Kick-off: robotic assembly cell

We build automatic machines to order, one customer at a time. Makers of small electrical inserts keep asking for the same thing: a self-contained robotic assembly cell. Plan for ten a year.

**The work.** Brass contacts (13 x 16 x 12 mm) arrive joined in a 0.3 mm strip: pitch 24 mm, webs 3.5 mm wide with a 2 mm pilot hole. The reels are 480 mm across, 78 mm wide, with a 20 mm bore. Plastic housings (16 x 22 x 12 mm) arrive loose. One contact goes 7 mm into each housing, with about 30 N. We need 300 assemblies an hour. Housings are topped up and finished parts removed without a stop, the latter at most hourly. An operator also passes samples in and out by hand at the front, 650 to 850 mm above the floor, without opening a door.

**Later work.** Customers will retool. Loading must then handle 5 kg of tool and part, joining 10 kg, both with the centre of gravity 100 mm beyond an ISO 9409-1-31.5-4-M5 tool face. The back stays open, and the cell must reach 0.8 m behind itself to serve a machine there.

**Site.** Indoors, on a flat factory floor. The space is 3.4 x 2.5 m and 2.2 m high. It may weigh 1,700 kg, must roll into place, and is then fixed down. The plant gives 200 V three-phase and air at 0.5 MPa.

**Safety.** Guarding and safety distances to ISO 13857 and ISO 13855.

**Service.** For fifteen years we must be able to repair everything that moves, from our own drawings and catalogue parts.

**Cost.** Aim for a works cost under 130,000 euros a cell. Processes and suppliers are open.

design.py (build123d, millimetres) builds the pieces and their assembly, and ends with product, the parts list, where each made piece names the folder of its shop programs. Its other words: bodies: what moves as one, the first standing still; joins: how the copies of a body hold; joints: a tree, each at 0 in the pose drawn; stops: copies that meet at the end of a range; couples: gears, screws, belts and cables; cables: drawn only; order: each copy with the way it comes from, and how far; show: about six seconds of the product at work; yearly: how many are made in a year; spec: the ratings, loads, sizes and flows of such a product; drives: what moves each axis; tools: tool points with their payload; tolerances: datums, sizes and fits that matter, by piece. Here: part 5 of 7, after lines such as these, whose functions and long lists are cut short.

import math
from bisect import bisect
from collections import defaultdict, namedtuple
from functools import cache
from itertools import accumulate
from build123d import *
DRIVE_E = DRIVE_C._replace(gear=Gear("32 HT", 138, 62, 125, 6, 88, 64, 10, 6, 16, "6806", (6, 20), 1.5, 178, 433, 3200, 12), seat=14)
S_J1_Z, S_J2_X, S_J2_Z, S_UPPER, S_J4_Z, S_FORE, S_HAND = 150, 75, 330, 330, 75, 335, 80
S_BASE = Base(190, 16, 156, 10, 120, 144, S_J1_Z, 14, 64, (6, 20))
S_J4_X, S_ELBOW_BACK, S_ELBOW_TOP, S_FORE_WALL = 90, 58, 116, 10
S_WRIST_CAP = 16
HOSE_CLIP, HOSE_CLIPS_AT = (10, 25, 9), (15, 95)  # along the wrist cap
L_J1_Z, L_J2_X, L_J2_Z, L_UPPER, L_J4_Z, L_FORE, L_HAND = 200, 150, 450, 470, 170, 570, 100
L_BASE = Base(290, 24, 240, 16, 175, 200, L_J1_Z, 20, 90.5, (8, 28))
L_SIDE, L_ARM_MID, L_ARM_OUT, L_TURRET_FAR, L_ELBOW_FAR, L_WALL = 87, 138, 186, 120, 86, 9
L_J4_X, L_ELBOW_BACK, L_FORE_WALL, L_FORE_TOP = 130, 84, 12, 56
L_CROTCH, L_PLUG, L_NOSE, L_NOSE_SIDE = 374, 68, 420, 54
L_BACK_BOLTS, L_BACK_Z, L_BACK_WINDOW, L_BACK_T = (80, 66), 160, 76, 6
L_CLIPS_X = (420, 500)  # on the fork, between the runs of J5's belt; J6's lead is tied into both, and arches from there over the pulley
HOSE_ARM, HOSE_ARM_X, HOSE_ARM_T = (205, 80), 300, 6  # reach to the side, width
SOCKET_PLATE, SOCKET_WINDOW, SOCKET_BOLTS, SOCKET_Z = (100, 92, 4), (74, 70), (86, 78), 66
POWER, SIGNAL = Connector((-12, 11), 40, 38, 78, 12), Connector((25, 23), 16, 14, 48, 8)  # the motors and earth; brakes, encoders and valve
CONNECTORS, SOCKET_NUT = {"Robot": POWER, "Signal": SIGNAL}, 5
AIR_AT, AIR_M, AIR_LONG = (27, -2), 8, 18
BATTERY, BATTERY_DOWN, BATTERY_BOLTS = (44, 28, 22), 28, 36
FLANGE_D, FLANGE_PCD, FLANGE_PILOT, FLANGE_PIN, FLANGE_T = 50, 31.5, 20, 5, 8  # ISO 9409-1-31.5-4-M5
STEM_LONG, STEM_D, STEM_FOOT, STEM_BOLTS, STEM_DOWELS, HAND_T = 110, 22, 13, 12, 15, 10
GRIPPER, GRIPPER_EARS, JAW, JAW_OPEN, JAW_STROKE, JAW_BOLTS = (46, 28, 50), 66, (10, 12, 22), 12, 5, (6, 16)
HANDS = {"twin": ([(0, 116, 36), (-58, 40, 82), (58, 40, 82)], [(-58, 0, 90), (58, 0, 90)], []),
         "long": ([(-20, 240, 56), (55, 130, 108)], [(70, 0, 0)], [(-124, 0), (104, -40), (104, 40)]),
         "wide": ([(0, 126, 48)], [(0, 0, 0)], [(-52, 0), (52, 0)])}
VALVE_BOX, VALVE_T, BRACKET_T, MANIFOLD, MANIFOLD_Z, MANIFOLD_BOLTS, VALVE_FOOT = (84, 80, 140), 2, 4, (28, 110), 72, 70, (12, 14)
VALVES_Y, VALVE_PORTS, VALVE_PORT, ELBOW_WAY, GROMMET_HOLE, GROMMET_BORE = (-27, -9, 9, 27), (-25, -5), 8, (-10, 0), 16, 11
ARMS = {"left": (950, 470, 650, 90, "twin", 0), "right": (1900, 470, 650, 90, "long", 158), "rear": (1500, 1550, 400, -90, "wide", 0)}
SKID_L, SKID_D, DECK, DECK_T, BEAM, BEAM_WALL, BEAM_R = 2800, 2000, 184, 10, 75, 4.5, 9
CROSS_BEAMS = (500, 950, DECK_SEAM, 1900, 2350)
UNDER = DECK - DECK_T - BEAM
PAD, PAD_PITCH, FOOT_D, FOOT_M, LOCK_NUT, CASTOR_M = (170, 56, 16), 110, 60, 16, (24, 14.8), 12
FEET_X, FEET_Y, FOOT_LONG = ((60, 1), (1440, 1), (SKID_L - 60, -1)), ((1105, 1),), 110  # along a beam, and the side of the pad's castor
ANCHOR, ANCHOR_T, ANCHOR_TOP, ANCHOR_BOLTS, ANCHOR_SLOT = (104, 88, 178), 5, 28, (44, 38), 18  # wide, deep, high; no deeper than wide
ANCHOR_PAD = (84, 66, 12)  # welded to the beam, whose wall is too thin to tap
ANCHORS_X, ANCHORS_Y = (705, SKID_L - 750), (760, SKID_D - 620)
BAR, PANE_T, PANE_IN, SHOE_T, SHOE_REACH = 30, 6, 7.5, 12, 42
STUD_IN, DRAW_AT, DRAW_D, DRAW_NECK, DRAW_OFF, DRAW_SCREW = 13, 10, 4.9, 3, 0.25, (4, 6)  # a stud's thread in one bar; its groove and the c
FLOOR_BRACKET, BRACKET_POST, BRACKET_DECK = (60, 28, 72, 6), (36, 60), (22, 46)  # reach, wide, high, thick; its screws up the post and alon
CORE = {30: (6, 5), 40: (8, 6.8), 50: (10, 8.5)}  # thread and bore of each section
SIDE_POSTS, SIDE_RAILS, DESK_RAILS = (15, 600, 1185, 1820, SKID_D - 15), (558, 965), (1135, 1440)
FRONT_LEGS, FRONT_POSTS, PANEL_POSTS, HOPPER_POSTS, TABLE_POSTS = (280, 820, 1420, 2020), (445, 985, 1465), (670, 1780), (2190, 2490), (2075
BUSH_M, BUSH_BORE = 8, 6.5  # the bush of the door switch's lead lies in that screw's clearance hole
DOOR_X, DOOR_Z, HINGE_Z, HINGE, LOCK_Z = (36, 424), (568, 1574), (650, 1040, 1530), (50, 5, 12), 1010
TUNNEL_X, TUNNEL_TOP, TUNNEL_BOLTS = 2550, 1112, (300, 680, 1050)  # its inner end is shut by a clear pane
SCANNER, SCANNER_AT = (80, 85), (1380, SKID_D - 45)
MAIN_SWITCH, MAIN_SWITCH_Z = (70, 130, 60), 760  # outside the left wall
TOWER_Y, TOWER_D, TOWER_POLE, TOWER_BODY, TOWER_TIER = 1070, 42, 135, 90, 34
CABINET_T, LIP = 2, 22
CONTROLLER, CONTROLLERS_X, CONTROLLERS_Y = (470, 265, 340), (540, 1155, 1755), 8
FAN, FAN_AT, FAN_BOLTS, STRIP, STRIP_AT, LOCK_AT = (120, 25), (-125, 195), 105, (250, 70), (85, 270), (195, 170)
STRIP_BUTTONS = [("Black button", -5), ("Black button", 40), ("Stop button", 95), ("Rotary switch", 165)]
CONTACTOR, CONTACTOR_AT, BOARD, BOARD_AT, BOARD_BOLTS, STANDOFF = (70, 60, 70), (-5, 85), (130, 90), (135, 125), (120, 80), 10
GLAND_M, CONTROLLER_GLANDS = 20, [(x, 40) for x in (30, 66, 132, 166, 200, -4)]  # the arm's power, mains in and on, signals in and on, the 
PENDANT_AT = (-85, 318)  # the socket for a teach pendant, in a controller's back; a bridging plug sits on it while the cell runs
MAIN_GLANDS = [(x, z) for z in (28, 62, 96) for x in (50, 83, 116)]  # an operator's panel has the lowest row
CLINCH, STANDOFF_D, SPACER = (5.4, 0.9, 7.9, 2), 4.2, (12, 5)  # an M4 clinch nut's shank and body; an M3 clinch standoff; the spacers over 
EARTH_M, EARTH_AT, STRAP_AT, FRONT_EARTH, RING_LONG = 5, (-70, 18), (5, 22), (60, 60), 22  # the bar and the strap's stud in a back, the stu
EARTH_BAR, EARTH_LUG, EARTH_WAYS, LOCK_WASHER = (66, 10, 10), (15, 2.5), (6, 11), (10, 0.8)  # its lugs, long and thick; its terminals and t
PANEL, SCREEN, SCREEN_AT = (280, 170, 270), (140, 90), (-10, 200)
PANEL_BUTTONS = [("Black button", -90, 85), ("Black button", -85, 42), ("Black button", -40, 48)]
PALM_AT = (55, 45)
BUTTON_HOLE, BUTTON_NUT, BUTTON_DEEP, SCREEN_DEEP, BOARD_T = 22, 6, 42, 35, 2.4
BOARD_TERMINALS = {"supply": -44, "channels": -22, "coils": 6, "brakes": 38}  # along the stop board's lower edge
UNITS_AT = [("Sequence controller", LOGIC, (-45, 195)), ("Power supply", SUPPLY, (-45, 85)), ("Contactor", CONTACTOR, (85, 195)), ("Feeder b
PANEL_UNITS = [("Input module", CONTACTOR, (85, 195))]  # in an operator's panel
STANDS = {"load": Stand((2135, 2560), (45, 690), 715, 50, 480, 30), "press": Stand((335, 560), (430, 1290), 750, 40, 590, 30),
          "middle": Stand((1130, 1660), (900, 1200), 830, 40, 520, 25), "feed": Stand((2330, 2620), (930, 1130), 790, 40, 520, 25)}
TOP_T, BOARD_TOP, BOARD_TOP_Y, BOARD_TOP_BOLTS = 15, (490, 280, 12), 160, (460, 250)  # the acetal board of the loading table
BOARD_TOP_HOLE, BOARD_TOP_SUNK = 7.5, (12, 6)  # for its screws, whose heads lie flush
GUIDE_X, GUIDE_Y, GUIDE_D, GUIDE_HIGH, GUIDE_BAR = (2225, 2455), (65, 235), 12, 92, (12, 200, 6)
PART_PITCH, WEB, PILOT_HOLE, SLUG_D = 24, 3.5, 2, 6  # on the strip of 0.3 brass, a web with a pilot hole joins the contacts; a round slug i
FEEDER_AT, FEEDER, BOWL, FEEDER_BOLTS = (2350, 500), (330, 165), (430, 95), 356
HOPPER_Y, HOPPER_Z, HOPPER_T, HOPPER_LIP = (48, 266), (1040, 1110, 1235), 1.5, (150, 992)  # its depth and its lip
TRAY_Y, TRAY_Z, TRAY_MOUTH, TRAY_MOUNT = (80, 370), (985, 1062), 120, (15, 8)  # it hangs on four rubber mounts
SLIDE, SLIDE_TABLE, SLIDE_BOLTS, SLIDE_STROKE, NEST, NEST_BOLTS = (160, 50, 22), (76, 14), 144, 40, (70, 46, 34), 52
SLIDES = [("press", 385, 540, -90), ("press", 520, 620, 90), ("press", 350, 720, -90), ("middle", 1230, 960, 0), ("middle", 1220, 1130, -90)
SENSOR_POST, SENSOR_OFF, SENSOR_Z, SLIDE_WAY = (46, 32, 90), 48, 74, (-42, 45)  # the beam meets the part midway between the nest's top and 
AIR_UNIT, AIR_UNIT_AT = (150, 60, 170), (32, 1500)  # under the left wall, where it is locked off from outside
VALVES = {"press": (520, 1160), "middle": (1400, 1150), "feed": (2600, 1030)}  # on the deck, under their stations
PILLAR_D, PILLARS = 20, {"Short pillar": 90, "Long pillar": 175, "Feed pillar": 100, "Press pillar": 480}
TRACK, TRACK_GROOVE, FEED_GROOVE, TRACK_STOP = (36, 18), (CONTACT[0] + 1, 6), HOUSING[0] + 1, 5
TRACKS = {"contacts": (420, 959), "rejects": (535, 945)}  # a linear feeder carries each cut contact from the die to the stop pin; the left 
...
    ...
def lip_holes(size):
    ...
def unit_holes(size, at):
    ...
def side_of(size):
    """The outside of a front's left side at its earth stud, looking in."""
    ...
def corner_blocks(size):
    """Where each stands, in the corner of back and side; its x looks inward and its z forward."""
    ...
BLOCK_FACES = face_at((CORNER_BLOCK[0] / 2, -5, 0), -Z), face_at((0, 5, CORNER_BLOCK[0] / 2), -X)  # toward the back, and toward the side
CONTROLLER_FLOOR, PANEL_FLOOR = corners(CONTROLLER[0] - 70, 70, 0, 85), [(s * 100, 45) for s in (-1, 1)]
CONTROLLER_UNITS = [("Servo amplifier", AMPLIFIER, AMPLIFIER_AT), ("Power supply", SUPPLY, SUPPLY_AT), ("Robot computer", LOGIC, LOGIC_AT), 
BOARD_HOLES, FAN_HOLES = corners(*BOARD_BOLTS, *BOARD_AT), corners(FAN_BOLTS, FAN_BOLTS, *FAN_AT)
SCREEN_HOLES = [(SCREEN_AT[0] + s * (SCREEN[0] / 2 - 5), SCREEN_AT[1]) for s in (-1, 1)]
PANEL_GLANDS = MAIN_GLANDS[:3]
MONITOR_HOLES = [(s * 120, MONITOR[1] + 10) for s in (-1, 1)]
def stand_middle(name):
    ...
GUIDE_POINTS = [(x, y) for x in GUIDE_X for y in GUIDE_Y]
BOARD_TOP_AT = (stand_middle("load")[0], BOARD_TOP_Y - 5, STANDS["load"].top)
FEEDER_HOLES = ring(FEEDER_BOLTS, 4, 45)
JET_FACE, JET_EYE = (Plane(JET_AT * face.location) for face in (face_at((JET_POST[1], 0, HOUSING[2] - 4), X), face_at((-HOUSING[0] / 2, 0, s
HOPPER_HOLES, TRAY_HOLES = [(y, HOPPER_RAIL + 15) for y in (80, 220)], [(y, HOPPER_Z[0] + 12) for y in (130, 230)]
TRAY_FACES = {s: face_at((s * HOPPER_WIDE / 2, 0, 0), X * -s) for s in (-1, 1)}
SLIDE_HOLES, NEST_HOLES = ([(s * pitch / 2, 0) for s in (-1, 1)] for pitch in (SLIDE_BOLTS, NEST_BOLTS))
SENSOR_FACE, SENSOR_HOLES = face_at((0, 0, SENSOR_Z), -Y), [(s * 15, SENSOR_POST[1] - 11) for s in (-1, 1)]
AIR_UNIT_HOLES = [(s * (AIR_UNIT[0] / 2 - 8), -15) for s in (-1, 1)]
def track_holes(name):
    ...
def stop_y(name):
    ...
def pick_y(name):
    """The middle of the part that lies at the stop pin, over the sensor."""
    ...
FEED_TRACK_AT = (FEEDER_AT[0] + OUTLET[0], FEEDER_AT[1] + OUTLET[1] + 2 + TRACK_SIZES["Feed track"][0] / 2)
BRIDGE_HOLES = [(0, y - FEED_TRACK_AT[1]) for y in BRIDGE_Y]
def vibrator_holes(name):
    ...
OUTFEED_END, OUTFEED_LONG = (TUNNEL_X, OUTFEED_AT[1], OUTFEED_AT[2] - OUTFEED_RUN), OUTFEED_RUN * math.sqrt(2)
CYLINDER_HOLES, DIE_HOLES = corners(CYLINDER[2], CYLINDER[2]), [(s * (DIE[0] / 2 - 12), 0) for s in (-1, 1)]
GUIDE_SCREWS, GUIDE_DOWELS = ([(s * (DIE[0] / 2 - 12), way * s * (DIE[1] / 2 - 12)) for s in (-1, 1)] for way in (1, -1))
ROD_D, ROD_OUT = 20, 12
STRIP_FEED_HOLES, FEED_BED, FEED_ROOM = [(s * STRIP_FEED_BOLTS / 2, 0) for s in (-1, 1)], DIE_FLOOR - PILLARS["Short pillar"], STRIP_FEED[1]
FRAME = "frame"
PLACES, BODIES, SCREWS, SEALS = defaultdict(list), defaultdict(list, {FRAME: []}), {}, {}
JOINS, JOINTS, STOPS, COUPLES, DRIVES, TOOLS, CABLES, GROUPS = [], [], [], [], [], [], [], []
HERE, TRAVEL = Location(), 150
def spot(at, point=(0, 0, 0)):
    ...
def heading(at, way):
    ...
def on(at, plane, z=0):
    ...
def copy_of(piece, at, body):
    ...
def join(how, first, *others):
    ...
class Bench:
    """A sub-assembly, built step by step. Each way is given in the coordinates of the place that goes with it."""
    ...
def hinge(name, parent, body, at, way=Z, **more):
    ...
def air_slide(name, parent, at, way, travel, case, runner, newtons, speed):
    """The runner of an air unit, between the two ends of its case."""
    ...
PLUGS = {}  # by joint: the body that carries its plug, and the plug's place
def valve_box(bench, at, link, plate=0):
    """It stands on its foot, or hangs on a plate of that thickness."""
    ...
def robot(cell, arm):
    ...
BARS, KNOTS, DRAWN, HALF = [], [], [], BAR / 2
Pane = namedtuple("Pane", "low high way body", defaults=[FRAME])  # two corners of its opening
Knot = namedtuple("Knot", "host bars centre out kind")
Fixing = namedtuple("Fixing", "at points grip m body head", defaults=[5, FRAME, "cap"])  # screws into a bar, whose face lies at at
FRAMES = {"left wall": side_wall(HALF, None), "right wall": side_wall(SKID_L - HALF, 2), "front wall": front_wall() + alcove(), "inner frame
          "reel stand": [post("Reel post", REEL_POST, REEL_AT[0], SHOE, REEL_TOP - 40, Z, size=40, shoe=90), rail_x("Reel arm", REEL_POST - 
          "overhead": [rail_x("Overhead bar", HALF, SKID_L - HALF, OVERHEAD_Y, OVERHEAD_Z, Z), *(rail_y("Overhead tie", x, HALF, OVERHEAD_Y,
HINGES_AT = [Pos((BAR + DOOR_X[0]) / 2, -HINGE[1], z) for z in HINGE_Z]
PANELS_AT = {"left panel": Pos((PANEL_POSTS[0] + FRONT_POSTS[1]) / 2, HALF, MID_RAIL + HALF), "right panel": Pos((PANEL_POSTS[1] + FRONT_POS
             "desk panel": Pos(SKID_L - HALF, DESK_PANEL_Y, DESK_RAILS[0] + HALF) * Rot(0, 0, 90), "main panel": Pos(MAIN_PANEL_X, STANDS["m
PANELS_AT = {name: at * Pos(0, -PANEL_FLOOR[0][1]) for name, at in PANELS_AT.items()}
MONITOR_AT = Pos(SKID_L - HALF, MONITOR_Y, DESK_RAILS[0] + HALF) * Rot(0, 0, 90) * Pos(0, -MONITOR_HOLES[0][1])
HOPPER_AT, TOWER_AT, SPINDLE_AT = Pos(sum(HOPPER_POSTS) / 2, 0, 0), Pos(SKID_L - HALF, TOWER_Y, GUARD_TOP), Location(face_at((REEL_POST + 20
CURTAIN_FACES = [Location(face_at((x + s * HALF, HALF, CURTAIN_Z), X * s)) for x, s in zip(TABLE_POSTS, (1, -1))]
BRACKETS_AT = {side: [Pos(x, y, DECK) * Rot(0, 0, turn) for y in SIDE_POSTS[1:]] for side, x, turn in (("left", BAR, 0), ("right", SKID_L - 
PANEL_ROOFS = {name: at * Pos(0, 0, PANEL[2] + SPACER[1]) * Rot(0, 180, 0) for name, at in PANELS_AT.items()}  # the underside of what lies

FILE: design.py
FIXINGS = {**{f"curtain {k}": Fixing(at, CURTAIN_HOLES, 5) for k, at in enumerate(CURTAIN_FACES)},
           **{f"{name} roof": Fixing(at, PANEL_FLOOR, SPACER[1] + CABINET_T) for name, at in PANEL_ROOFS.items() if name != "main panel"},
           **{name: Fixing(at, PANEL_FLOOR, CABINET_T) for name, at in PANELS_AT.items()}, "monitor": Fixing(MONITOR_AT, MONITOR_HOLES, 3), "tower": Fixing(TOWER_AT, [(0, 0)], 0, 6),
           **{f"hinges {side}": Fixing(Location(FRONT), [(HINGES_AT[0].position.X + side * HINGE_HOLE, z + up) for z in HINGE_Z for up in HINGE_BOLTS], HINGE[1], 5, body, "countersunk") for side, body in ((-1, FRAME), (1, "door"))},
           "handle": Fixing(on(Pos(DOOR_X[1] - HALF, 0, LOCK_Z), FRONT), LOCK_HOLES, 5, 5, "door"), "switch": Fixing(on(Pos(FRONT_POSTS[0], 0, LOCK_Z), FRONT), LOCK_HOLES, 5),
           **{f"hopper {s}": Fixing(on(HOPPER_AT, face), [(y, -s * z) for y, z in HOPPER_HOLES], HOPPER_T) for s, face in TRAY_FACES.items()},
           **{f"{side} bracket {k}": Fixing(on(at, face_at((0, 0, 0), X)), [(0, z) for z in BRACKET_POST], FLOOR_BRACKET[3], 6) for side, places in BRACKETS_AT.items() for k, at in enumerate(places)},
           "main switch": Fixing(Location(face_at((0, SIDE_POSTS[2], MAIN_SWITCH_Z), -X, -Y)), MAIN_SWITCH_HOLES, 5),
           **{f"tunnel {s}": Fixing(Location(face_at((TUNNEL_X, y, DECK), Y * s)), [(x, -s * z) for x, z in TUNNEL_HOLES], PANE_T) for s, y in zip((1, -1), TUNNEL_Y)}}


def bar_under(point, out):
    """The bar whose face lies at point, and the middle of it there."""
    return next(((bar, centre) for bar in BARS if abs(bar.axis.dot(out)) < 0.5 and bar.holds(centre := point - out * (bar.size / 2))), (None, None))


def glazed(bar, out, members):
    """Whether one of the panes among the members stands in that slot of the bar."""
    slot = bar.start + out * HALF
    def meets(pane):
        low, high = Vector(pane.low) - slot, Vector(pane.high) - slot
        across = bar.axis.cross(out)
        return abs(low.dot(across)) + abs(high.dot(across)) < 0.1 and min(abs(low.dot(out)), abs(high.dot(out))) < 8.1 and high.dot(bar.axis) > 0 and low.dot(bar.axis) < bar.long
    return any(glazed(bar, out, member) if isinstance(member, list) else isinstance(member, Pane) and meets(member) for member in members)


def name_bar(bar):
    """Bars that differ by two holes at most are one piece with the holes of both, so that none is handed; the spare holes lie in the slots"""
    ways = [Plane(bar.start + bar.axis * (bar.long * end), side * s, bar.axis * (1 - 2 * end)) for end in (0, 1) for side in (X, Y, Z) if abs(side.dot(bar.axis)) < 0.5 for s in (1, -1)]
    views = {bar.seen(at): at for at in reversed(ways)}
    like = [(odd, name, seen) for name, kind in BAR_KINDS.items() for seen in views if kind[:3] == seen[:3] and (odd := len({*kind[3]} ^ {*seen[3]})) <= 2]
    _, bar.piece, seen = min(like, default=(0, f"{bar.role} {chr(ord('A') + sum(name.startswith(bar.role) for name in BAR_KINDS))}", min(views)))
    bar.at = views[seen]
    BAR_KINDS[bar.piece] = (*seen[:3], tuple(sorted({*seen[3], *BAR_KINDS.get(bar.piece, seen)[3]})))


def drill_bars():
    """Gives each bar its holes and its name. The second bar at a crossing, and a lone upright over a pane of the front wall, go onto a stud."""
    meeting = defaultdict(list)
    for bar in BARS:
        for end, out in ((0, -bar.axis), (1, bar.axis)):
            host, centre = bar_under(bar.start + bar.axis * (bar.long * end), -out)
            if host and end not in bar.butts:
                meeting[host, tuple(centre), abs(out.X), abs(out.Y)].append((bar, out, end))
    for (host, centre, *_), found in meeting.items():
        (first, out, _), *others = found
        kind = "through" if others else "headed" if not glazed(host, out, FRAMES.values()) else "tapped" if first.role == "Upright" and host.role == "Top rail" else "sunk"
        KNOTS.append(Knot(host, {bar for bar, *_ in found}, Vector(centre), out, kind))
        host.cross.append((Vector(centre), out, kind, CORE[host.size][0]))
        if kind in ("through", "tapped"):
            bar, out, _ = found.pop()
            point, side = Vector(centre) - out * (HALF + DRAW_AT), bar.axis.cross(host.axis)
            side *= math.copysign(1, side.dot(point - Vector(SKID_L, SKID_D) / 2))  # its screw is reached from outside
            bar.cross.append((point, side, "tapped", DRAW_SCREW[0]))
            DRAWN.append((KNOTS[-1], bar, Location(face_at(point + side * (DRAW_NECK / 2 + DRAW_OFF), side))))
        for bar, _, end in found:
            bar.ends.add(end)
    for fixing in FIXINGS.values():
        for point in fixing.points:
            host, centre = bar_under(Vector(spot(fixing.at, point)), out := Vector(heading(fixing.at, Z)))
            host.cross.append((centre, out, "tapped", fixing.m))
    host, centre = bar_under(SPINDLE_AT.position, X)
    host.cross.append((centre, -X, "headed", 8))
    host, centre = bar_under(FIXINGS["switch"].at.position, -Y)
    host.cross.append((centre, -Y, "through", BUSH_M))  # for the door switch's lead
    for bar in BARS:
        name_bar(bar)


def tighten(bench):
    """Screws up the corners whose bars are there. At a crossing a stud passes through; the next bar is pushed onto it, and drawn up by its cone screw."""
    for knot in [k for k in KNOTS if k.host in bench.bars and k.bars & bench.bars]:
        KNOTS.remove(knot)
        size, (first,) = knot.host.size, knot.bars & bench.bars
        out = knot.out if knot.out.dot(knot.centre - first.start - first.axis) > 0 else -knot.out
        if len(knot.bars) == 2:
            bench.put("Joining stud", Location(face_at(knot.centre, out)))
        elif knot.kind == "tapped":
            bench.put("Short stud", Location(face_at(knot.centre, -out)), way=-Z)
        else:
            seat = head_deep(size, knot.kind)
            bench.screws(CORE[size][0], size - seat, 2.2 * CORE[size][0] + seat - slot_deep(size), Location(face_at(knot.centre + out * (size / 2 - seat), out)), [(0, 0)], first.body, "button")
    for knot, bar, at in [entry for entry in DRAWN if entry[0] not in KNOTS and entry[1] in bench.bars]:
        DRAWN.remove((knot, bar, at))
        bench.put("Cone screw", at, travel=30)


def shoe_at(bar):
    return Pos(bar.start.X, bar.start.Y, DECK) * Rot(0, 0, bar.shoe)


def erect(bench, members):
    """Bars and panes in their order; a list among them is built aside."""
    for member in members:
        if isinstance(member, list):
            bench.take(erect(Bench(f"{bench.name} part {len(bench.steps)}"), member), way=member[0].way)
        elif isinstance(member, Pane):
            low, span = Vector(member.low), Vector(member.high) - Vector(member.low)
            wide, long = sorted((side for side in (X, Y, Z) if span.dot(side)), key=span.dot)
            size = [round(span.dot(side) + 2 * PANE_IN) for side in (long, wide)]
            PANE_KINDS[piece := "Pane {}x{}".format(*size)] = size
            bench.step([copy_of(piece, on(HERE, Plane(low + span / 2, long, long.cross(wide)), -PANE_T / 2), member.body)], HERE, member.way)
        else:
            bench.step([copy_of(member.piece, Location(member.at), member.body)], HERE, member.way)
            bench.bars.add(member)
            if member.shoe is not None:
                bench.put({BAR: "Guard shoe", 40: "Stand shoe", 50: "Table shoe"}[member.size], shoe_at(member), way=-Z)
                bench.screws(CORE[member.size][0], SHOE_T, 2.3 * CORE[member.size][0], shoe_at(member) * Rot(180, 0, 0), [(0, 0)], head="countersunk")
        tighten(bench)
    return bench


def framed(name):
    return erect(Bench(name), FRAMES[name])


def set_down(cell, bench, way=Z):
    cell.take(bench, way=way)
    for bar in BARS:
        if bar in bench.bars and bar.shoe is not None:
            cell.bolt(8, SHOE_T, shoe_at(bar), shoe_holes(bar.size))
    tighten(cell)


def fix(bench, name, *then):
    at, points, grip, m, body, head = FIXINGS[name]
    bench.screws(m, grip + slot_deep(BAR), BAR - 2 * slot_deep(BAR), at * Pos(0, 0, grip), points, body, head, then)


def door(cell):
    bench = framed("door leaf")
    handle = bench.put("Door handle", FIXINGS["handle"].at, "door")
    fix(bench, "handle")
    leaves = [bench.unit(at, ("Hinge fixed leaf", FRAME), ("Hinge moving leaf", "door"), way=-Y) for at in HINGES_AT]
    fix(bench, "hinges 1")
    cell.take(bench, way=-Y)
    fix(cell, "hinges -1")
    jamb = f"{bar_under(FIXINGS['switch'].at.position, -Y)[0].piece}-1"
    join("press", jamb, cell.put("Cable bush", FIXINGS["switch"].at * Pos(0, 0, -BAR)))
    cell.put("Door switch", FIXINGS["switch"].at)
    fix(cell, "switch")
    hinge("door", FRAME, "door", HINGES_AT[0], -Z, range=(0, 180), holds_by="hand")
    STOPS.extend([{"joint": "door", "at": 0, "between": [handle, jamb]}, {"joint": "door", "at": 180, "between": leaves[0][::-1]}])


def braced(cell, bench, side, way):
    """A side wall, with a bracket from each of its free posts to the deck."""
    for k, at in enumerate(BRACKETS_AT[side]):
        bench.put("Floor bracket", at, way=X)
        fix(bench, f"{side} bracket {k}")
    set_down(cell, bench, way)
    for at in BRACKETS_AT[side]:
        cell.bolt(8, SHOE_T, at, BRACKET_HOLES)


def tunnel(bench):
    """A bay that is shut on all sides toward the arms, so that the bin is changed while they run. Gives the bin's shelf."""
    walls, outfeed, at = [], Bench("outfeed"), Pos(*OUTFEED_END)
    for s, y in zip((1, -1), (TUNNEL_Y[0] + PANE_T, TUNNEL_Y[1])):
        walls.append(bench.put("Tunnel side", on(Pos(TUNNEL_X, y, DECK), FRONT), way=-X))
        fix(bench, f"tunnel {s}")
    join("glue", top := bench.put("Tunnel top", Pos(TUNNEL_X, TUNNEL_Y[0], TUNNEL_TOP), way=-X), *walls)
    join("glue", bench.put("Tunnel end", on(at, Plane.YZ, -PANE_T), way=-Z), top, *walls)
    join("weld", ledge := outfeed.put("Bin shelf", at), outfeed.put("Outfeed tube", at * Rot(0, -45, 0)))
    bench.take(outfeed, at * Rot(0, -45, 0), -Z, 280)
    bench.screws(4, PANE_T, BIN_SHELF_T + 1, on(at, face_at((-PANE_T, 0, 0), -X)), corners(*BIN_SHELF_BOLTS), head="button")
    return ledge


def guard(cell):
    braced(cell, framed("left wall"), "left", Z)
    cell.put("Main switch", FIXINGS["main switch"].at)
    fix(cell, "main switch")
    front, hopper = framed("front wall"), Bench("hopper")
    join("weld", hopper.put("Hopper walls", HOPPER_AT), hopper.put("Hopper floor", HOPPER_AT, way=-Y), hopper.put("Hopper grid", HOPPER_AT * Pos(0, sum(HOPPER_Y) / 2, HOPPER_Z[1] + 12)))
    hopper.put("Hopper tray", HOPPER_AT, way=-Z)
    for s, face in TRAY_FACES.items():
        hopper.screws(4, HOPPER_T, TRAY_MOUNT[1] - 2, on(HOPPER_AT, face, HOPPER_T), [(y, -s * z) for y, z in TRAY_HOLES], head="button")
    front.take(hopper, way=-Z)
    for s in (-1, 1):
        fix(front, f"hopper {s}", Z * 80, Y * -300)
    set_down(cell, front)
    right = framed("right wall")
    ledge = tunnel(right)
    right.unit(TOWER_AT, ("Tower pole", FRAME), *((f"{colour} lamp", FRAME, TOWER_AT * Pos(0, 0, TOWER_POLE + TOWER_BODY + k * TOWER_TIER)) for k, colour in enumerate(("Red", "Green", "Amber"))))
    braced(cell, right, "right", X)
    join("rests", cell.put("Parts bin", Pos(*OUTFEED_END) * Pos(BIN_SHELF[0] / 2, 0, BIN_SHELF_T - BIN_SHELF[3])), ledge)
    erect(cell, FRAMES["overhead"])
    door(cell)
    for k, at in enumerate(CURTAIN_FACES):
        cell.put("Light curtain", at, travel=40)
        fix(cell, f"curtain {k}")
    cell.put("Monitor", MONITOR_AT, way=-Y)
    fix(cell, "monitor", X * -80)


# ---------------------------------------------------------------- layout: skid, cabinets and stations
PILLAR_TAPS, SPARE_GLANDS = [], defaultdict(list, {"right": [2], "left panel": [1]})


def skid(cell):
    middle = UNDER + BEAM / 2
    edges = [("Long beam", Pos(SKID_L / 2, BEAM / 2, middle), ANCHORS_X, SKID_L), ("End beam", Pos(SKID_L - BEAM / 2, SKID_D / 2, middle) * Rot(0, 0, 90), ANCHORS_Y, SKID_D),
             ("Long beam", Pos(SKID_L / 2, SKID_D - BEAM / 2, middle) * Rot(0, 0, 180), ANCHORS_X, SKID_L), ("End beam", Pos(BEAM / 2, SKID_D / 2, middle) * Rot(0, 0, -90), ANCHORS_Y, SKID_D)]
    front, right, rear, left = beams = [cell.put(piece, at) for piece, at, *_ in edges]
    cross = [cell.put("Cross beam", Pos(x, SKID_D / 2, middle) * Rot(0, 0, 90)) for x in CROSS_BEAMS]
    for beam in (front, rear):
        join("weld", beam, left, right, *cross)
    for (side, (x0, x1)), end in zip(DECKS.items(), (left, right)):
        join("weld", cell.put(f"{side.capitalize()} deck", Pos((x0 + x1) / 2, SKID_D / 2, DECK - DECK_T)), front, rear, end, *(beam for beam, x in zip(cross, CROSS_BEAMS) if x0 <= x <= x1))
    for name, (_, beam, places, long) in zip(beams, edges):
        for place, side in FEET_X if long == SKID_L else FEET_Y:
            at = beam * Pos(place - long / 2, 0, -middle) * Rot(0, 0, 90 - 90 * side)
            join("weld", name, cell.put("Foot pad", at * Pos(PAD_PITCH / 2, 0, UNDER - PAD[2]), way=-Z))
            cell.put("Lock nut", at * Pos(0, 0, UNDER - PAD[2] - LOCK_NUT[1]), way=-Z)
            cell.put("Levelling foot", at, way=-Z)
            if long == SKID_L:
                cell.unit(at * Pos(PAD_PITCH, 0), ("Castor fork", FRAME), ("Castor wheel", FRAME), way=-Z)
        for place in places:
            join("weld", name, cell.put("Anchor pad", on(beam * Pos(place - long / 2, -BEAM / 2), FRONT)))
            at = beam * Pos(place - long / 2, -BEAM / 2 - ANCHOR_PAD[2], -middle)
            bench = Bench("anchor {:g} {:g}".format(*spot(at)))
            join("weld", bench.put("Anchor sole", at), bench.put("Anchor bracket", at))
            cell.take(bench, at, -Y)
            cell.screws(10, ANCHOR_T, ANCHOR_PAD[2] - 1, on(at, FRONT, ANCHOR_T), ANCHOR_HOLES)


def far_side(at):
    """The other face of a cabinet's sheet; y is turned round."""
    return at * Pos(0, 0, -CABINET_T) * Rot(180, 0, 0)


STRAP_STUD = far_side(on(PANELS_AT["main panel"], back_of(PANEL)) * Pos(*STRAP_AT)) * Rot(0, 0, 180)
DECK_EARTH = Pos(STRAP_STUD.position.X - 70, STRAP_STUD.position.Y + 30, DECK)


def clinch(bench, sheet, at, points):
    join("press", sheet, *bench.several("Clinch nut", far_side(at), [(x, -y) for x, y in points], travel=20))


def earth(bench, sheet, at, piece="Ring terminal", thick=1, studs=((0, 0),)):
    """One wire's ring, or the earth bar, on studs that stand out of the face at at, which is bare of paint there."""
    join("press", sheet, *bench.several("Earth stud", at * Pos(0, 0, -CABINET_T), studs, way=-Z, travel=20))
    bench.put(piece, at, travel=20)
    bench.several("Earth nut", at * Pos(0, 0, thick), studs, travel=20)


def fitted_body(bench, piece, at, size, units, glands, spare):
    """spare: the glands that are plugged."""
    sheet, back = bench.put(piece, at), on(at, back_of(size))
    clinch(bench, sheet, on(at, FRONT, -CABINET_T), lip_holes(size))
    clinch(bench, sheet, back, [hole for _, unit, place in units for hole in unit_holes(unit, place)])
    earth(bench, sheet, back * Pos(*EARTH_AT), "Earth bar", EARTH_LUG[1], EARTH_STUDS)
    for k, (x, z) in enumerate(glands):
        bench.put("Blanking plug" if k in spare else "Cable gland", far_side(back) * Pos(x, -z))
    bench.several("Gland nut", back, glands)
    for block in corner_blocks(size):
        bench.put("Corner block", on(at, block))
        bench.screws(4, CABINET_T, 8, on(on(at, block), BLOCK_FACES[0], CABINET_T), [(0, 0)], head="button")
    for name, unit, place in units:
        bench.put(name, back * Pos(*place))
        bench.screws(4, 2, 2 * CABINET_T, back * Pos(0, 0, 2), unit_holes(unit, place), head="button")
    return sheet


def buttons(bench, face, found, strip=0):
    for piece, x, z in found:
        bench.put(piece, face * Pos(x, z, strip))
    bench.several("Button nut", face * Pos(0, 0, -CABINET_T - BUTTON_NUT), [(x, z) for _, x, z in found], way=-Z)


def shut(cell, front, at, size):
    cell.take(front, at, -Y)
    cell.screws(4, CABINET_T, 2 * CABINET_T, on(at, FRONT), lip_holes(size), head="button")
    for block in corner_blocks(size):
        side = on(on(at, block), BLOCK_FACES[1], CABINET_T)
        cell.screws(4, CABINET_T, 8, side, [(0, 0)], head="button", then=[heading(side, Z * 45)] * (size == PANEL))

def controller(cell, arm, at):
    bench, front, face, back = Bench(f"{arm} controller"), Bench(f"{arm} controller front"), on(at, FRONT), on(at, back_of(CONTROLLER))
    sheet = fitted_body(bench, "Controller body", at, CONTROLLER, CONTROLLER_UNITS, CONTROLLER_GLANDS, SPARE_GLANDS[arm])
    join("press", sheet, *bench.several("Standoff", back * Pos(0, 0, -CABINET_T), BOARD_HOLES, way=-Z))
    bench.put("Stop board", back * Pos(*BOARD_AT, STANDOFF))
    bench.screws(3, BOARD_T, 6, back * Pos(0, 0, STANDOFF + BOARD_T), BOARD_HOLES)
    bench.put("Signal socket", far_side(back * Pos(*PENDANT_AT)))
    bench.put("Signal socket nut", back * Pos(*PENDANT_AT))
    cell.take(bench)
    cell.bolt(8, CABINET_T, at, CONTROLLER_FLOOR)
    earth(front, front.put("Controller front", at), on(at, side_of(CONTROLLER), CABINET_T))
    front.put("Switch strip", face * Pos(*STRIP_AT))
    buttons(front, face, [(piece, x, STRIP_AT[1]) for piece, x in STRIP_BUTTONS], CABINET_T)
    buttons(front, face, [("Black button", *LOCK_AT)])
    front.unit(face * Pos(*FAN_AT, -CABINET_T), ("Fan frame", FRAME), ("Fan wheel", FRAME), way=-Z)
    front.put("Fan guard", face * Pos(*FAN_AT))
    front.screws(4, CABINET_T + 4, 10, face * Pos(0, 0, 4), FAN_HOLES)
    shut(cell, front, at, CONTROLLER)


def panel(cell, name):
    at, roof, bench, front, main = PANELS_AT[name], PANEL_ROOFS[name], Bench(name), Bench(f"{name} front"), name == "main panel"
    sheet = fitted_body(bench, "Main body" if main else "Panel body", at, PANEL, *panel_inside(name), SPARE_GLANDS[name])
    if main:
        earth(bench, sheet, STRAP_STUD)
    cell.take(bench, at, -Y)
    fix(cell, name)
    cell.several("Spacer", roof, PANEL_FLOOR, way=-Y)
    if main:
        TAPS.extend((*spot(roof, (*point, -TOP_T)), 5) for point in PANEL_FLOOR)
        cell.screws(5, grip := SPACER[1] + CABINET_T, TOP_T - 2, roof * Pos(0, 0, grip), PANEL_FLOOR)
    else:
        fix(cell, f"{name} roof")
    earth(front, sheet := front.put("Panel front", at), on(at, side_of(PANEL), CABINET_T))
    clinch(front, sheet, on(at, FRONT), SCREEN_HOLES)
    front.put("Touch screen", on(at, FRONT) * Pos(*SCREEN_AT))
    front.screws(4, 5, 5, on(at, FRONT, 5), SCREEN_HOLES, head="button")
    buttons(front, on(at, FRONT), [*PANEL_BUTTONS, ("Palm button", *PALM_AT)])
    shut(cell, front, at, PANEL)


def panel_inside(name):
    return (UNITS_AT, MAIN_GLANDS) if name == "main panel" else (PANEL_UNITS, PANEL_GLANDS)


AIR_UNIT_PLACE = Pos(*AIR_UNIT_AT, DECK) * Rot(0, 0, 90)


def services(cell):
    """The air unit, the scanner, and the skid's earth."""
    cell.put("Air unit", AIR_UNIT_PLACE)
    cell.bolt(5, 4, AIR_UNIT_PLACE, AIR_UNIT_HOLES)
    cell.put("Laser scanner", at := Pos(*SCANNER_AT, DECK))
    cell.bolt(5, 4, at, SCANNER_HOLES)
    cell.put("Ring terminal", DECK_EARTH)
    TAPS.append((*spot(DECK_EARTH), EARTH_M))
    cell.screws(EARTH_M, 1, DECK_T + 1, DECK_EARTH * Pos(0, 0, 1), [(0, 0)])


def pillars(bench, piece, at, points):
    """Screws them into the top that lies at at, and gives the level of their ends."""
    m = 6 if piece == "Guide pin" else 10
    for taps in (TAPS, PILLAR_TAPS):
        taps.extend((*spot(at, point), m) for point in points)
    bench.several(piece, at, points)
    return at * Pos(0, 0, PILLARS.get(piece, GUIDE_HIGH))


def slide(bench, name, at, piece):
    """It stands at the end of its stroke, where the arms reach the nest."""
    end = at * Pos(SLIDE_STROKE / 2, 0)
    case, table = bench.unit(at, ("Slide body", FRAME), ("Slide table", name, end))
    bench.bolt(6, 10, at, SLIDE_HOLES)
    bench.put(piece, seat := end * Pos(0, 0, SLIDE[2] + SLIDE_TABLE[1]), name)
    bench.screws(5, 12, 9, seat * Pos(0, 0, 12), NEST_HOLES, name)
    air_slide(name, FRAME, at, X, (-SLIDE_STROKE, 0), case, table, 200, 300)
    eye = Bench(f"{name} sensor")
    eye.put("Sensor bracket", at := end * Pos(0, SENSOR_OFF))
    eye.put("Part sensor", on(at, SENSOR_FACE))
    eye.put("Sensor nut", on(at, SENSOR_FACE, -9), way=-Z)
    bench.take(eye)
    bench.bolt(6, 3, at, SENSOR_HOLES)


def press(bench, at):
    """Its plate's screws are tightened with the punch down in the die, which lines the cylinder up."""
    tool, face = Bench("press tool"), at * Pos(0, 0, DIE[2])
    join("press", tool.put("Anvil", at), tool.put("Die button", at * Pos(0, 0, DIE_FLOOR - DIE_BUTTON[1])), *tool.several("Dowel 6x20", face * Pos(0, 0, -12), GUIDE_DOWELS))
    bench.take(tool)
    bench.bolt(8, DIE_FOOT, at, DIE_HOLES)
    bench.put("Punch guide", face)
    bench.screws(6, GUIDE_T, 13, face * Pos(0, 0, GUIDE_T), GUIDE_SCREWS)
    TAPS.append((*spot(at), SCRAP_JAR[2]))
    bench.put("Scrap jar", at * Pos(0, 0, -TOP_T), way=-Z, travel=40)
    bed = pillars(bench, "Short pillar", at * Pos(0, STRIP_FEED_Y), STRIP_FEED_HOLES)
    case, slider = bench.unit(bed, ("Strip feed body", FRAME), ("Strip feed slider", "strip feed"))
    bench.screws(6, FEED_BED, 10, bed * Pos(0, 0, FEED_BED), STRIP_FEED_HOLES)
    air_slide("strip feed", FRAME, bed, -Y, (0, PART_PITCH), case, slider, 100, 300)
    top, head = pillars(bench, "Press pillar", at, corners(*PRESS_PILLARS)), Bench("press head")
    case, rod = head.unit(top, ("Press cylinder", FRAME), ("Press rod", "press"))
    head.put("Punch", top * Pos(0, 0, -CYLINDER[1] - ROD_OUT), "press", -Z)
    head.put("Press plate", top)
    head.screws(6, PRESS_PLATE[2], 10, top * Pos(0, 0, PRESS_PLATE[2]), CYLINDER_HOLES)
    bench.take(head)
    bench.screws(6, PRESS_PLATE[2], 10, top * Pos(0, 0, PRESS_PLATE[2]), corners(*PRESS_PILLARS))
    air_slide("press", FRAME, top, -Z, (0, PRESS_STROKE), case, rod, 980, 200)


def feeder(bench, level):
    bench.put("Table board", Pos(*BOARD_TOP_AT))
    bench.bolt(6, BOARD_TOP[2] - BOARD_TOP_SUNK[1], Pos(*BOARD_TOP_AT), corners(*BOARD_TOP_BOLTS))
    top = pillars(bench, "Guide pin", level, GUIDE_POINTS)
    bench.several("Guide bar", top, [(x, sum(GUIDE_Y) / 2) for x in GUIDE_X])
    bench.screws(4, GUIDE_BAR[2], 10, top * Pos(0, 0, GUIDE_BAR[2]), GUIDE_POINTS)
    bench.put("Feeder drive", at := level * Pos(*FEEDER_AT))
    bench.bolt(8, 8, at, FEEDER_HOLES)
    bench.unit(at, ("Feeder bowl", FRAME), ("Feeder cone", FRAME))
    bench.put("Track sensor", on(at, JET_EYE) * Rot(180, 0, 0), way=-Z)
    bench.put("Air fitting", on(at, JET_FACE), travel=40)


def shelf(cell, at):
    bench, place = Bench("shelf"), at * Pos(*PALLET_AT)
    join("press", plate := bench.put("Shelf", at), *bench.several("Dowel 4x12", place, PALLET_PINS))
    cell.take(bench)
    cell.screws(6, SHELF[2], 12, at * Pos(0, 0, SHELF[2]), corners(*SHELF_BOLTS))
    join("rests", cell.put("Pallet", place * Pos(0, 0, SHELF[2])), plate)


def station(cell, name):
    s, bench, level = STANDS[name], framed(f"{name} stand"), Pos(0, 0, STANDS[name].top)
    set_down(cell, bench)
    if name in VALVES_AT:
        valve_box(cell, VALVES_AT[name], FRAME)
    cell.put(f"{name.capitalize()} top", Pos(*stand_middle(name)) * Pos(0, 0, -TOP_T))
    cell.screws(CORE[s.size][0], TOP_T, 2.3 * CORE[s.size][0], level, [(x, y) for x in s.xs for y in s.ys], head="countersunk")
    for k, (stand, x, y, turn) in enumerate(SLIDES):
        if stand == name:
            slide(cell, f"slide {k + 1}", level * Pos(x, y) * Rot(0, 0, turn), "Housing nest" if name == "feed" else "Contact nest")
    if name == "press":
        press(cell, level * Pos(*PRESS_AT))
    if name == "middle":
        shelf(cell, pillars(cell, "Short pillar", level * Pos(*SHELF_AT), corners(*SHELF_BOLTS)))


def laid_track(cell, name, at):
    """With its stop pin and its sensor."""
    bench, floor = Bench("track at {:g}".format(at.position.X)), TRACK[1] - TRACK_GROOVE[1]
    join("press", bench.put(name, at), bench.put("Dowel 4x12", at * Pos(0, stop_y(name), TRACK[1] - 12)))
    bench.put("Track sensor", at * Pos(0, pick_y(name)), way=-Z)
    cell.take(bench)
    cell.screws(6, floor - 6.5, 12, at * Pos(0, 0, floor - 6.5), track_holes(name))


def tracks(cell):
    contacts, rejects = (Pos(*place, STANDS["press"].top) * Rot(0, 0, 180) for place in TRACKS.values())
    cell.put("Long linear feeder", contacts)
    cell.bolt(6, 6, contacts, vibrator_holes("Long linear feeder"))
    laid_track(cell, "Track", contacts * Pos(0, 0, VIBRATORS["Long linear feeder"][2]))
    laid_track(cell, "Track", pillars(cell, "Short pillar", rejects, track_holes("Track")))
    at, _ = [pillars(cell, piece, Pos(*FEED_TRACK_AT, STANDS[stand].top), [point]) for piece, stand, point in zip(("Long pillar", "Feed pillar"), ("load", "feed"), BRIDGE_HOLES)]
    cell.put("Feeder bridge", at)
    cell.screws(6, BRIDGE[2], 10, at := at * Pos(0, 0, BRIDGE[2]), BRIDGE_HOLES)
    cell.put("Linear feeder", at)
    cell.screws(6, 6, BRIDGE[2], at * Pos(0, 0, 6), vibrator_holes("Linear feeder"))
    laid_track(cell, "Feed track", at * Pos(0, 0, VIBRATORS["Linear feeder"][2]))


def reel_stand(cell):
    bench, at = framed("reel stand"), SPINDLE_AT * Pos(0, 0, 6)
    bench.put("Reel spindle", SPINDLE_AT)
    bench.screws(8, 40 - slot_deep(40), 17, SPINDLE_AT * Rot(180, 0, 0) * Pos(0, 0, 40 - slot_deep(40)), [(0, 0)], head="button")
    reel, _ = bench.unit(at, ("Reel", "reel"), ("Reel coil", "reel", at * Pos(0, 0, REEL[2])))
    felt = bench.put("Drag washer", at * Pos(0, 0, REEL[1] - DRAG[1]))
    bench.put("Reel collar", collar := at * Pos(0, 0, REEL[1] + DRAG[0] - DRAG[1]))
    bench.put("Screw M6x25", on(collar, face_at(((SPINDLE - 0.1) / 2 + 25, 0, 8), X)))
    hinge("reel", FRAME, "reel", at, holds_by=[felt, reel])
    set_down(cell, bench)


def whole_cell():
    cell = Bench("cell")
    drill_bars()
    skid(cell)
    arms = {arm: robot(cell, arm) for arm in ARMS}
    services(cell)
    for name in STANDS:
        station(cell, name)
    tracks(cell)
    feeder(cell, Pos(0, 0, STANDS["load"].top))
    reel_stand(cell)
    panel(cell, "main panel")
    for arm, at in CONTROLLERS_AT.items():
        controller(cell, arm, at)
    set_down(cell, framed("inner frame"))
    for name in CONNECTORS:
        for socket in PLACES[f"{name} socket"]:
            cell.put(f"{name} plug", socket, travel=40)
    guard(cell)
    for name in ("left panel", "right panel", "desk panel"):
        panel(cell, name)
    return cell, arms


CONTROLLERS_AT = {arm: Pos(x, CONTROLLERS_Y, DECK) for arm, x in zip(("left", "rear", "right"), CONTROLLERS_X)}
VALVES_AT = {name: Pos(*place, DECK) for name, place in VALVES.items()}
CELL, ARM_JOINTS = whole_cell()


# ---------------------------------------------------------------- cables and hoses
# Fixed runs are tied to the frames or clipped to the deck; the ties are left off
LOW, HOSE, EARTH = DECK + 7, "#30323a plastic", "#5a9a30 plastic"
TRUNK_OFF, AIR_OFF, LINES_APART = 1.5, -6.2, 4.2  # the harness and the air tube in a liner; the hand's lines


def cable(d, *runs, finish="black rubber"):
    """Each run: a body, an origin on it, and points there; a point's fourth entry is the cable's direction."""
    marks = [(body, Vector(spot(at, point[:3])), point[3:] and Vector(heading(at, point[3]))) for body, at, *points in runs for point in points]
    ways = [way or marks[min(k + 1, len(marks) - 1)][1] - marks[max(k - 1, 0)][1] for k, (_, _, way) in enumerate(marks)]
    CABLES.append({"d": d, "finish": finish, "through": [[body, list(point), [round(v, 3) for v in way.normalized()]] for (body, point, _), way in zip(marks, ways)]})


def beside(runs, *shift):
    return [(body, at * Pos(*shift), *points) for body, at, *points in runs]


def on_plate(size, place, out):
    """A point of the base, that far behind a place on its socket plate."""
    return tuple(socket_face(size).from_local_coords((*place, SOCKET_PLATE[2] + out)))


def into_base(j, size, place, shift):
    x, y, z = on_plate(size, place, -12)
    return FRAME, j.at, (x, y, z, X), (-50, y, z, X), (shift, 0, size.top - size.deck - 8, Z), (shift, 0, size.top, Z)


def into_plug(j, side=False):
    """The end of a branch: at the back of its drive's plug, or at its outer side."""
    socket = j.servo.drive.tail.socket
    ends = [(socket.high / 2 + out, 0, 1.5 * socket.long, -X) for out in (4, 0)] if side else [(0, 0, 2 * socket.long - 1 + out, -Z) for out in (8, 0)]
    return *PLUGS[j.name], *ends


def motor_leads(j):
    """From the winding's head through the can's floor to the drive's socket."""
    drive, (r, d) = j.servo.drive, lead_hole(j.servo.drive)
    head, middle = max(r, drive.motor.gap_d / 2 + 1), socket_r(drive)
    cable(d - 2, (*PLUGS[j.name], (head - middle, 0, drive.setback + drive.motor.long - can_long(drive)), (r - middle, 0, can_floor(drive) - can_long(drive) + 2, Z), (r - middle, 0, 0, Z)))


def valve_ends(j, box):
    """Where the lead and the air reach a valve terminal."""
    return [(j.link, box, (VALVE_FACE - 16, y, MANIFOLD_Z - 44, Vector(1, 0, 1)), (VALVE_FACE, y, MANIFOLD_Z - 38, X)) for y in VALVES_Y[1:3]]


def small_harness(j1, j2, j3, j4, j5, j6):
    """One harness of loose cores from the sockets to the wrist, with the air tube beside it; it grows thinner as it sheds a branch at each motor."""
    turret = [(j1.link, j1.at, (0, 0, 260, Z), (12, -24, 292))]
    lower = [(j1.link, j1.at, (12, -24, 292), (46, -46, 318), (68, -60, 330, -Y)), (j2.link, j2.at, (-6, -76, 0, -Y), (-3, -92, 22, Z), (0, -92, 78, Z), (0, -74, 100, Y), (0, -40, 104, Y))]
    upper = [(j2.link, j2.at, (0, -40, 104, Y), (0, -12, 134, Z), (0, -42, 165, -Y), (0, -74, 165, -Y), (0, -90, 184, Z), (0, -90, 310, Z), (0, -74, S_UPPER, Y)), (j3.link, j3.at, (0, -40, 0, Y), (-16, -10, 28))]
    through = lambda y: (j3.link, j3.at, (-24, y, 84), (ELBOW_WAY[0], y, S_ELBOW_TOP - 8, Z), (ELBOW_WAY[0], y, S_ELBOW_TOP + 6, Z))
    lead, air = valve_ends(j3, box := j3.at * Pos(2, 0, S_ELBOW_TOP))
    cable(10, into_base(j1, S_BASE, POWER.at, TRUNK_OFF), *beside(turret, TRUNK_OFF, 0, 0))
    cable(6, into_base(j1, S_BASE, SIGNAL.at, TRUNK_OFF))
    cable(8, *lower)
    cable(7, *upper)
    cable(6, (j3.link, j3.at, (-16, -10, 28), (-22, 0, 54, Z), (0, 0, S_J4_Z, X), (S_J4_X, 0, S_J4_Z, X)), (j4.link, j4.at, (110, 0, 0, X), (130, -4, 0, X)))
    cable(5, (j1.link, j1.at, (0, 0, 260, Z), (16, 0, 278, X)), into_plug(j1))
    cable(5, (j1.link, j1.at, (12, -24, 292), (16, -31, 314, Z)), into_plug(j2, True))
    cable(4, (j2.link, j2.at, (0, -40, 104, Y), (-18, -16, 122)), into_plug(j3))
    cable(4, (j3.link, j3.at, (-16, -10, 28), (-10, -18, 58, Z)), into_plug(j4))
    cable(4, (j4.link, j4.at, (130, -4, 0, X), (158, -2, -16, X)), into_plug(j5, True))
    cable(4, (j4.link, j4.at, (130, -4, 0, X), (184, -17, 0, X), (200, -36, 0, -Y), (215, -50, 0, X), (322, -50, 0, X)), into_plug(j6, True))
    cable(4, (j3.link, j3.at, (-16, -10, 28)), through(-2.5), lead)
    cable(4, into_base(j1, S_BASE, AIR_AT, AIR_OFF), *beside([(*turret[0][:3],), *lower, (*upper[0][:2], *upper[0][3:]), upper[1]], AIR_OFF, 0, 0), through(2.5), air, finish=HOSE)
    clips = [(S_FORE - x + s * HOSE_CLIP[0] / 2, -S_FORK_FAR - S_FORK_SUPPORT_T - S_WRIST_CAP - 4.7, 0, X) for x in HOSE_CLIPS_AT[::-1] for s in (-1, 1)]
    return box, lambda k, n: Z * LINES_APART * (k - (n - 1) / 2), (j3.link, j3.at, (-26, -30, 188), (0, -58, 180, X), (90, -66, 130)), (j4.link, j4.at, (200, -66, 6), *clips)


def large_harness(j1, j2, j3, j4, j5, j6):
    tail = DRIVE_E.gear.long + tail_end(DRIVE_E) - L_SIDE + 2
    turret = [(j1.link, j1.at, (0, 0, 346, Z), (40, 45, 390), (96, 90, 424), (132, 104, 450, X), (L_J2_X, 60, L_J2_Z, -Y))]
    arm = [(j2.link, j2.at, (0, -L_SIDE - 20, 0, -Y), (0, -L_ARM_MID, 40, Z), (0, -L_ARM_MID, L_UPPER - 40, Z), (0, -L_SIDE - 16, L_UPPER, Y)), (j3.link, j3.at, (0, tail, 0, Y), (0, tail + 27, 26, Z), (-4, tail + 4, 52, Vector(0, -3, 1)), (-24, 20, 110))]
    through = lambda y: (j3.link, j3.at, (-50, 6 + y, 150), (-L_ELBOW_BACK, y, L_BACK_Z, -X), (-L_ELBOW_BACK - 12, y, L_BACK_Z, -X), (-130, 6 + y, 160), (-196 + y, 70, 140), (-190, 116 - 2 * y, 128))
    lead, air = valve_ends(j3, box := j3.at * Pos(-L_ELBOW_BACK - L_BACK_T - VALVE_BOX[0], -BACK_VALVE[0], L_BACK_Z + BACK_VALVE[1] - MANIFOLD_Z))
    cable(11, into_base(j1, L_BASE, POWER.at, TRUNK_OFF), *beside([*turret, arm[0][:3]], TRUNK_OFF, 0, 0))
    cable(6, into_base(j1, L_BASE, SIGNAL.at, TRUNK_OFF))
    cable(9, *beside(arm, TRUNK_OFF, 0, 0))
    cable(6, (j3.link, j3.at, (-24, 20, 110), (-10, 0, 156), (36, 0, L_J4_Z, X), (L_J4_X, 0, L_J4_Z, X)), (j4.link, j4.at, (160, 0, 0, X), (240, 14, 0, X)))
    cable(6, (j1.link, j1.at, (0, 0, 346, Z), (24, 0, 368, X)), into_plug(j1))
    cable(6, (j1.link, j1.at, (40, 45, 390), (82, 80, 440, X)), into_plug(j2))
    cable(5, (j3.link, j3.at, (0, tail, 0, Y), (-16, tail + 21, 0, -X)), into_plug(j3))
    cable(4, (j3.link, j3.at, (-24, 20, 110), (6, -22, 156)), into_plug(j4))
    cable(4, (j4.link, j4.at, (240, 14, 0, X), (284, 20, -22, X)), into_plug(j5))
    clips = [(x + s * HOSE_CLIP[0] / 2, -L_FORK_OUT - 4.7, 0, X) for x in L_CLIPS_X for s in (-1, 1)]
    cable(4, (j4.link, j4.at, (240, 14, 0, X), (330, 14, 0, X), (L_CROTCH - 17, -16, 0, -Y), (L_CROTCH - 17, -46, 0, -Y), (L_CROTCH - 17, -72, 0, -Y), (374, -86, 0, X), *clips, (L_FORE - 24, -92, 0), (L_FORE - 10, -93, 0, X)),
          (j5.link, j5.at, (0, -84, 0, Y), (0, 6, 0, Y)), into_plug(j6))
    cable(4, (j3.link, j3.at, (-24, 20, 110)), through(2.5), lead)
    cable(4, into_base(j1, L_BASE, AIR_AT, AIR_OFF), *beside(turret + arm, AIR_OFF, 0, 0), through(-2.5), air, finish=HOSE)
    eye = [(*HOSE_EYE, L_FORE_TOP + z, -Z) for z in (HOSE_ARM_T + 12, -12)]
    return box, lambda k, n: X.rotate(Axis((0, 0, 0), (-1, 0, 2)), 360 * k / n) * LINES_APART * 0.65, (j3.link, j3.at, (-206, 116, 190, Z), (-150, 60, 264, X), (20, -50, 290), (170, -150, 300)), (j4.link, j4.at, *eye, (380, -170, -6, X), (600, -130, -6, X))


def wire_arm(arm, joints):
    """Two tubes go to each gripper, and one lead to the jaws' switches; they are coiled for the wrist's turns, and drawn straight"""
    box, shift, *runs = (large_harness if arm == "rear" else small_harness)(*joints)
    size, kind, spin = L_BASE if arm == "rear" else S_BASE, *ARMS[arm][4:]
    cable(3, (FRAME, joints[0].at, (*on_plate(size, (0, -BATTERY_DOWN), 0), X), (*on_plate(size, (0, -BATTERY_DOWN), -14), X), (*on_plate(size, SIGNAL.at, -30), Z)))
    for j in joints:
        motor_leads(j)
    grippers, hand = HANDS[kind][1], joints[5]
    grips = [on(hand.at, face_at((FLANGE_T + STEM_LONG + HAND_T, 0, 0), X)) * Rot(0, 0, spin) * Pos(x, y) * Rot(0, 0, turn + 180 * n) for n, (x, y, turn) in enumerate(grippers)]
    lines = [(0, (VALVE_FACE, VALVES_Y[0], MANIFOLD_Z + 25, -X), -15, "black rubber"), *((n, (VALVE_PORT, VALVES_Y[1 - n], MANIFOLD_Z + z, -X), 10 * k - 5, HOSE) for n in range(len(grips)) for k, z in enumerate(VALVE_PORTS))]
    end = lambda n, x: [*[(hand.link, hand.at, (60, 0, 44, Y))] * n, (hand.link, grips[n] * Pos(x, 0), (0, 64, -40, Z), (0, 60, 16), (0, GRIPPER[1] / 2, 36, -Y))]
    for k, (n, port, x, finish) in enumerate(lines):
        cable(4, (joints[2].link, box, port), *beside(runs, *shift(k, len(lines))), *end(n, x), finish=finish)
    if len(grips) > 1:  # the lead forks
        cable(3, (hand.link, grips[0] * Pos(-15, 0), (0, 64, -40, -Z)), *end(1, -15))


def laid_cable(d, *bends, finish="black rubber"):
    """A fixed cable in straight runs, bent to four diameters where there is room."""
    points, marks = [Vector(b) for a, b in zip([None, *bends], bends) if a is None or math.dist(a, b) > 0.1], []
    for k, (a, b) in enumerate(zip(points, points[1:])):
        way, bend = (b - a).normalized(), min(4 * d, (b - a).length * 0.45)
        marks += [(*(a + way * bend * (k > 0)), way), (*(b - way * bend * (k < len(points) - 2)), way)]
    cable(d, (FRAME, HERE, *marks), finish=finish)


def deck_cable(d, start, lane, end, lift=0, finish="black rubber"):
    """From start down to the deck, along x at y = lane, and up to end."""
    (x0, y0, _), (x1, y1, _), z = start[-1], end[-1], LOW + lift
    laid_cable(d, *start, (x0, y0, z), (x0, lane, z), (x1, lane, z), (x1, y1, z), *end[::-1], finish=finish)


def gland(name, k, out):
    """From inside a cabinet through one of its glands, to a bend that far behind it."""
    at, size, (x, z) = (PANELS_AT[name], PANEL, MAIN_GLANDS[k]) if name in PANELS_AT else (CONTROLLERS_AT[name], CONTROLLER, CONTROLLER_GLANDS[k])
    return [spot(at, (x, size[1] + y, z)) for y in (-25, out)]


def main_gland(name):
    k = MAIN_LEADS.index(name)
    return gland("main panel", k, 60 + 25 * (k // 3))


def outlet(k):
    """One of the air unit's six."""
    return [spot(AIR_UNIT_PLACE, (15 * (k % 3) + 15, -out, AIR_UNIT[2] - 32 + 18 * (k // 3))) for out in (20, 80 + 12 * k)]


def valve_end(stand, k, z, out, face=VALVE_FACE):
    return [spot(VALVES_AT[stand], (x, VALVES_Y[k], MANIFOLD_Z + z)) for x in (face, -out)]


def feed_arm(k, arm, joints):
    """Its two cables and its air."""
    at, size = joints[0].at, L_BASE if arm == "rear" else S_BASE
    air = [spot(at, on_plate(size, AIR_AT, AIR_LONG + out)) for out in (0, 60)]
    u, v, w = air[-1]
    if arm == "rear":
        deck_cable(6, outlet(k + 3), 1230, [*air, (u, v, w - 90), (1190, v, w - 90)], 22, HOSE)
    else:
        deck_cable(6, outlet(k + 3), 760 - 10 * k, [*air, (u + 150, v, w), (u + 150, 375, w - 100)], 30, HOSE)
    for c, outlet_k, off in ((POWER, 0, 0), (SIGNAL, 5, 14)):
        start, plug = gland(arm, outlet_k, 70 - off), [spot(at, on_plate(size, c.at, out)) for out in (c.long, POWER.long + 55)]
        (x0, y0, _), (x, y, z), side = start[-1], plug[-1], at.position.X - 142 + off
        way = [(x0, 420, LOW), (1225 - off, 520, LOW), (1225 - off, y + off, LOW), (x, y + off, LOW)] if arm == "rear" else [(x0, y0, 450 + off), (side, y0, 450 + off), (side, y0, 620), (side, y, z)]
        laid_cable(c.cable, *start, *way, *plug[::-1])


def wire_inside(at, size, units, glands, backs, wires):
    """Each wire of a cabinet comes forward to one level, crosses there, and goes back to the other terminal. An earth wire rises out of its own terminal of the bar."""
    ends = {**{name: (x, size[1] - CABINET_T - unit[2] - 10, z - unit[1] / 2 + 10) for name, unit, (x, z) in units}, **{k: (x, size[1] - 25, z) for k, (x, z) in enumerate(glands)}, **backs,
            "front earth": (CABINET_T + 3 - size[0] / 2, FRONT_EARTH[0] + RING_LONG, FRONT_EARTH[1])}
    used, free = defaultdict(int), [(EARTH_AT[0] + x, size[1] - CABINET_T - EARTH_BAR[2] / 2) for x, _ in EARTH_TERMINALS]
    for k, (d, *names) in enumerate([*wires, (3, "earth", "front earth")]):
        points = []
        for name in names:
            if name == "earth":
                terminal = free.pop()
                points += [(*terminal, EARTH_AT[1] + up) for up in (0, 16)]
            else:
                x, y, z = ends[name]
                points.append((x + 7 * (used[name] + 1) // 2 * (-1) ** used[name] * (used[name] > 0), y, z))
                used[name] += name not in range(len(glands))
        (*start, a, b), level = points, size[1] * 0.38 + k % 3 * 3 - 3 + 30 * ("front earth" in names)
        laid_cable(d, *(spot(at, point) for point in (*start, a, (a[0], level, a[2]), (b[0], level, b[2]), b)), finish=EARTH if "earth" in names else "black rubber")


def wire_cabinets():
    board = lambda x: (BOARD_AT[0] + x, CONTROLLER[1] - CABINET_T - STANDOFF - BOARD_T, BOARD_AT[1] - BOARD[1] / 2 + 7)
    backs = {**dict(zip(("start", "reset", "stop", "main switch"), ((x, BUTTON_DEEP - CABINET_T, STRIP_AT[1]) for _, x in STRIP_BUTTONS))), "key": (LOCK_AT[0], BUTTON_DEEP, LOCK_AT[1]), "fan": (FAN_AT[0] + 56, CABINET_T + FAN[1], FAN_AT[1] - 40),
             "pendant": (PENDANT_AT[0], CONTROLLER[1] - 12, PENDANT_AT[1]), **{name: board(x) for name, x in BOARD_TERMINALS.items()}}
    wires = [(6, 1, "main switch"), (6, "main switch", 2), (6, "main switch", "Contactor"), (6, "Contactor", "Servo amplifier"), (4, "main switch", "Power supply"), (10, "Servo amplifier", 0), (4, "Servo amplifier", 5),
             (3, "Power supply", "Robot computer"), (3, "Power supply", "fan"), (3, "Power supply", "supply"), (3, "Robot computer", "Servo amplifier"), (3, "Servo amplifier", "brakes"),
             (3, "stop", "channels"), (3, "stop", 3), (3, 3, "channels"), (4, 3, 4), (3, "coils", "Contactor"), (3, "Contactor", 3), (3, "brakes", 5), (3, "pendant", 3),
             *((3, name, "Robot computer") for name in ("start", "reset", "key", "pendant", 3)),
             *((3, "earth", name) for name in (0, 1, 2, "Servo amplifier", "Power supply"))]
    for arm, at in CONTROLLERS_AT.items():
        wire_inside(at, CONTROLLER, CONTROLLER_UNITS, CONTROLLER_GLANDS, backs, [wire for wire in wires if wire[2] not in SPARE_GLANDS[arm]])
    backs = {**{f"button {k}": (x, BUTTON_DEEP, z) for k, (_, x, z) in enumerate(PANEL_BUTTONS)}, "screen": (SCREEN_AT[0], SCREEN_DEEP, SCREEN_AT[1] - 25), "stop": (PALM_AT[0], BUTTON_DEEP, PALM_AT[1])}
    hub = "Sequence controller"
    mains = [MAIN_LEADS.index(name) for name in ("supply", "controllers", "feeder", "track feeder")]
    main = [*((6, "Contactor", end) for end in (*mains[:2], "Feeder breaker")), *((4, "Feeder breaker", end) for end in mains[2:]), (4, "Contactor", "Power supply"),
            *((3, hub, end) for end in ("Power supply", "Contactor", *range(len(MAIN_LEADS)), *backs) if end not in mains), *((3, "earth", end) for end in (*mains, "Power supply"))]
    for name, at in PANELS_AT.items():
        operator = [(3, "Input module", end) for end in (*backs, *range(len(PANEL_GLANDS))) if end not in SPARE_GLANDS[name]] + [(3, "earth", 0)]
        wire_inside(at, PANEL, *panel_inside(name), backs, main if name == "main panel" else operator)
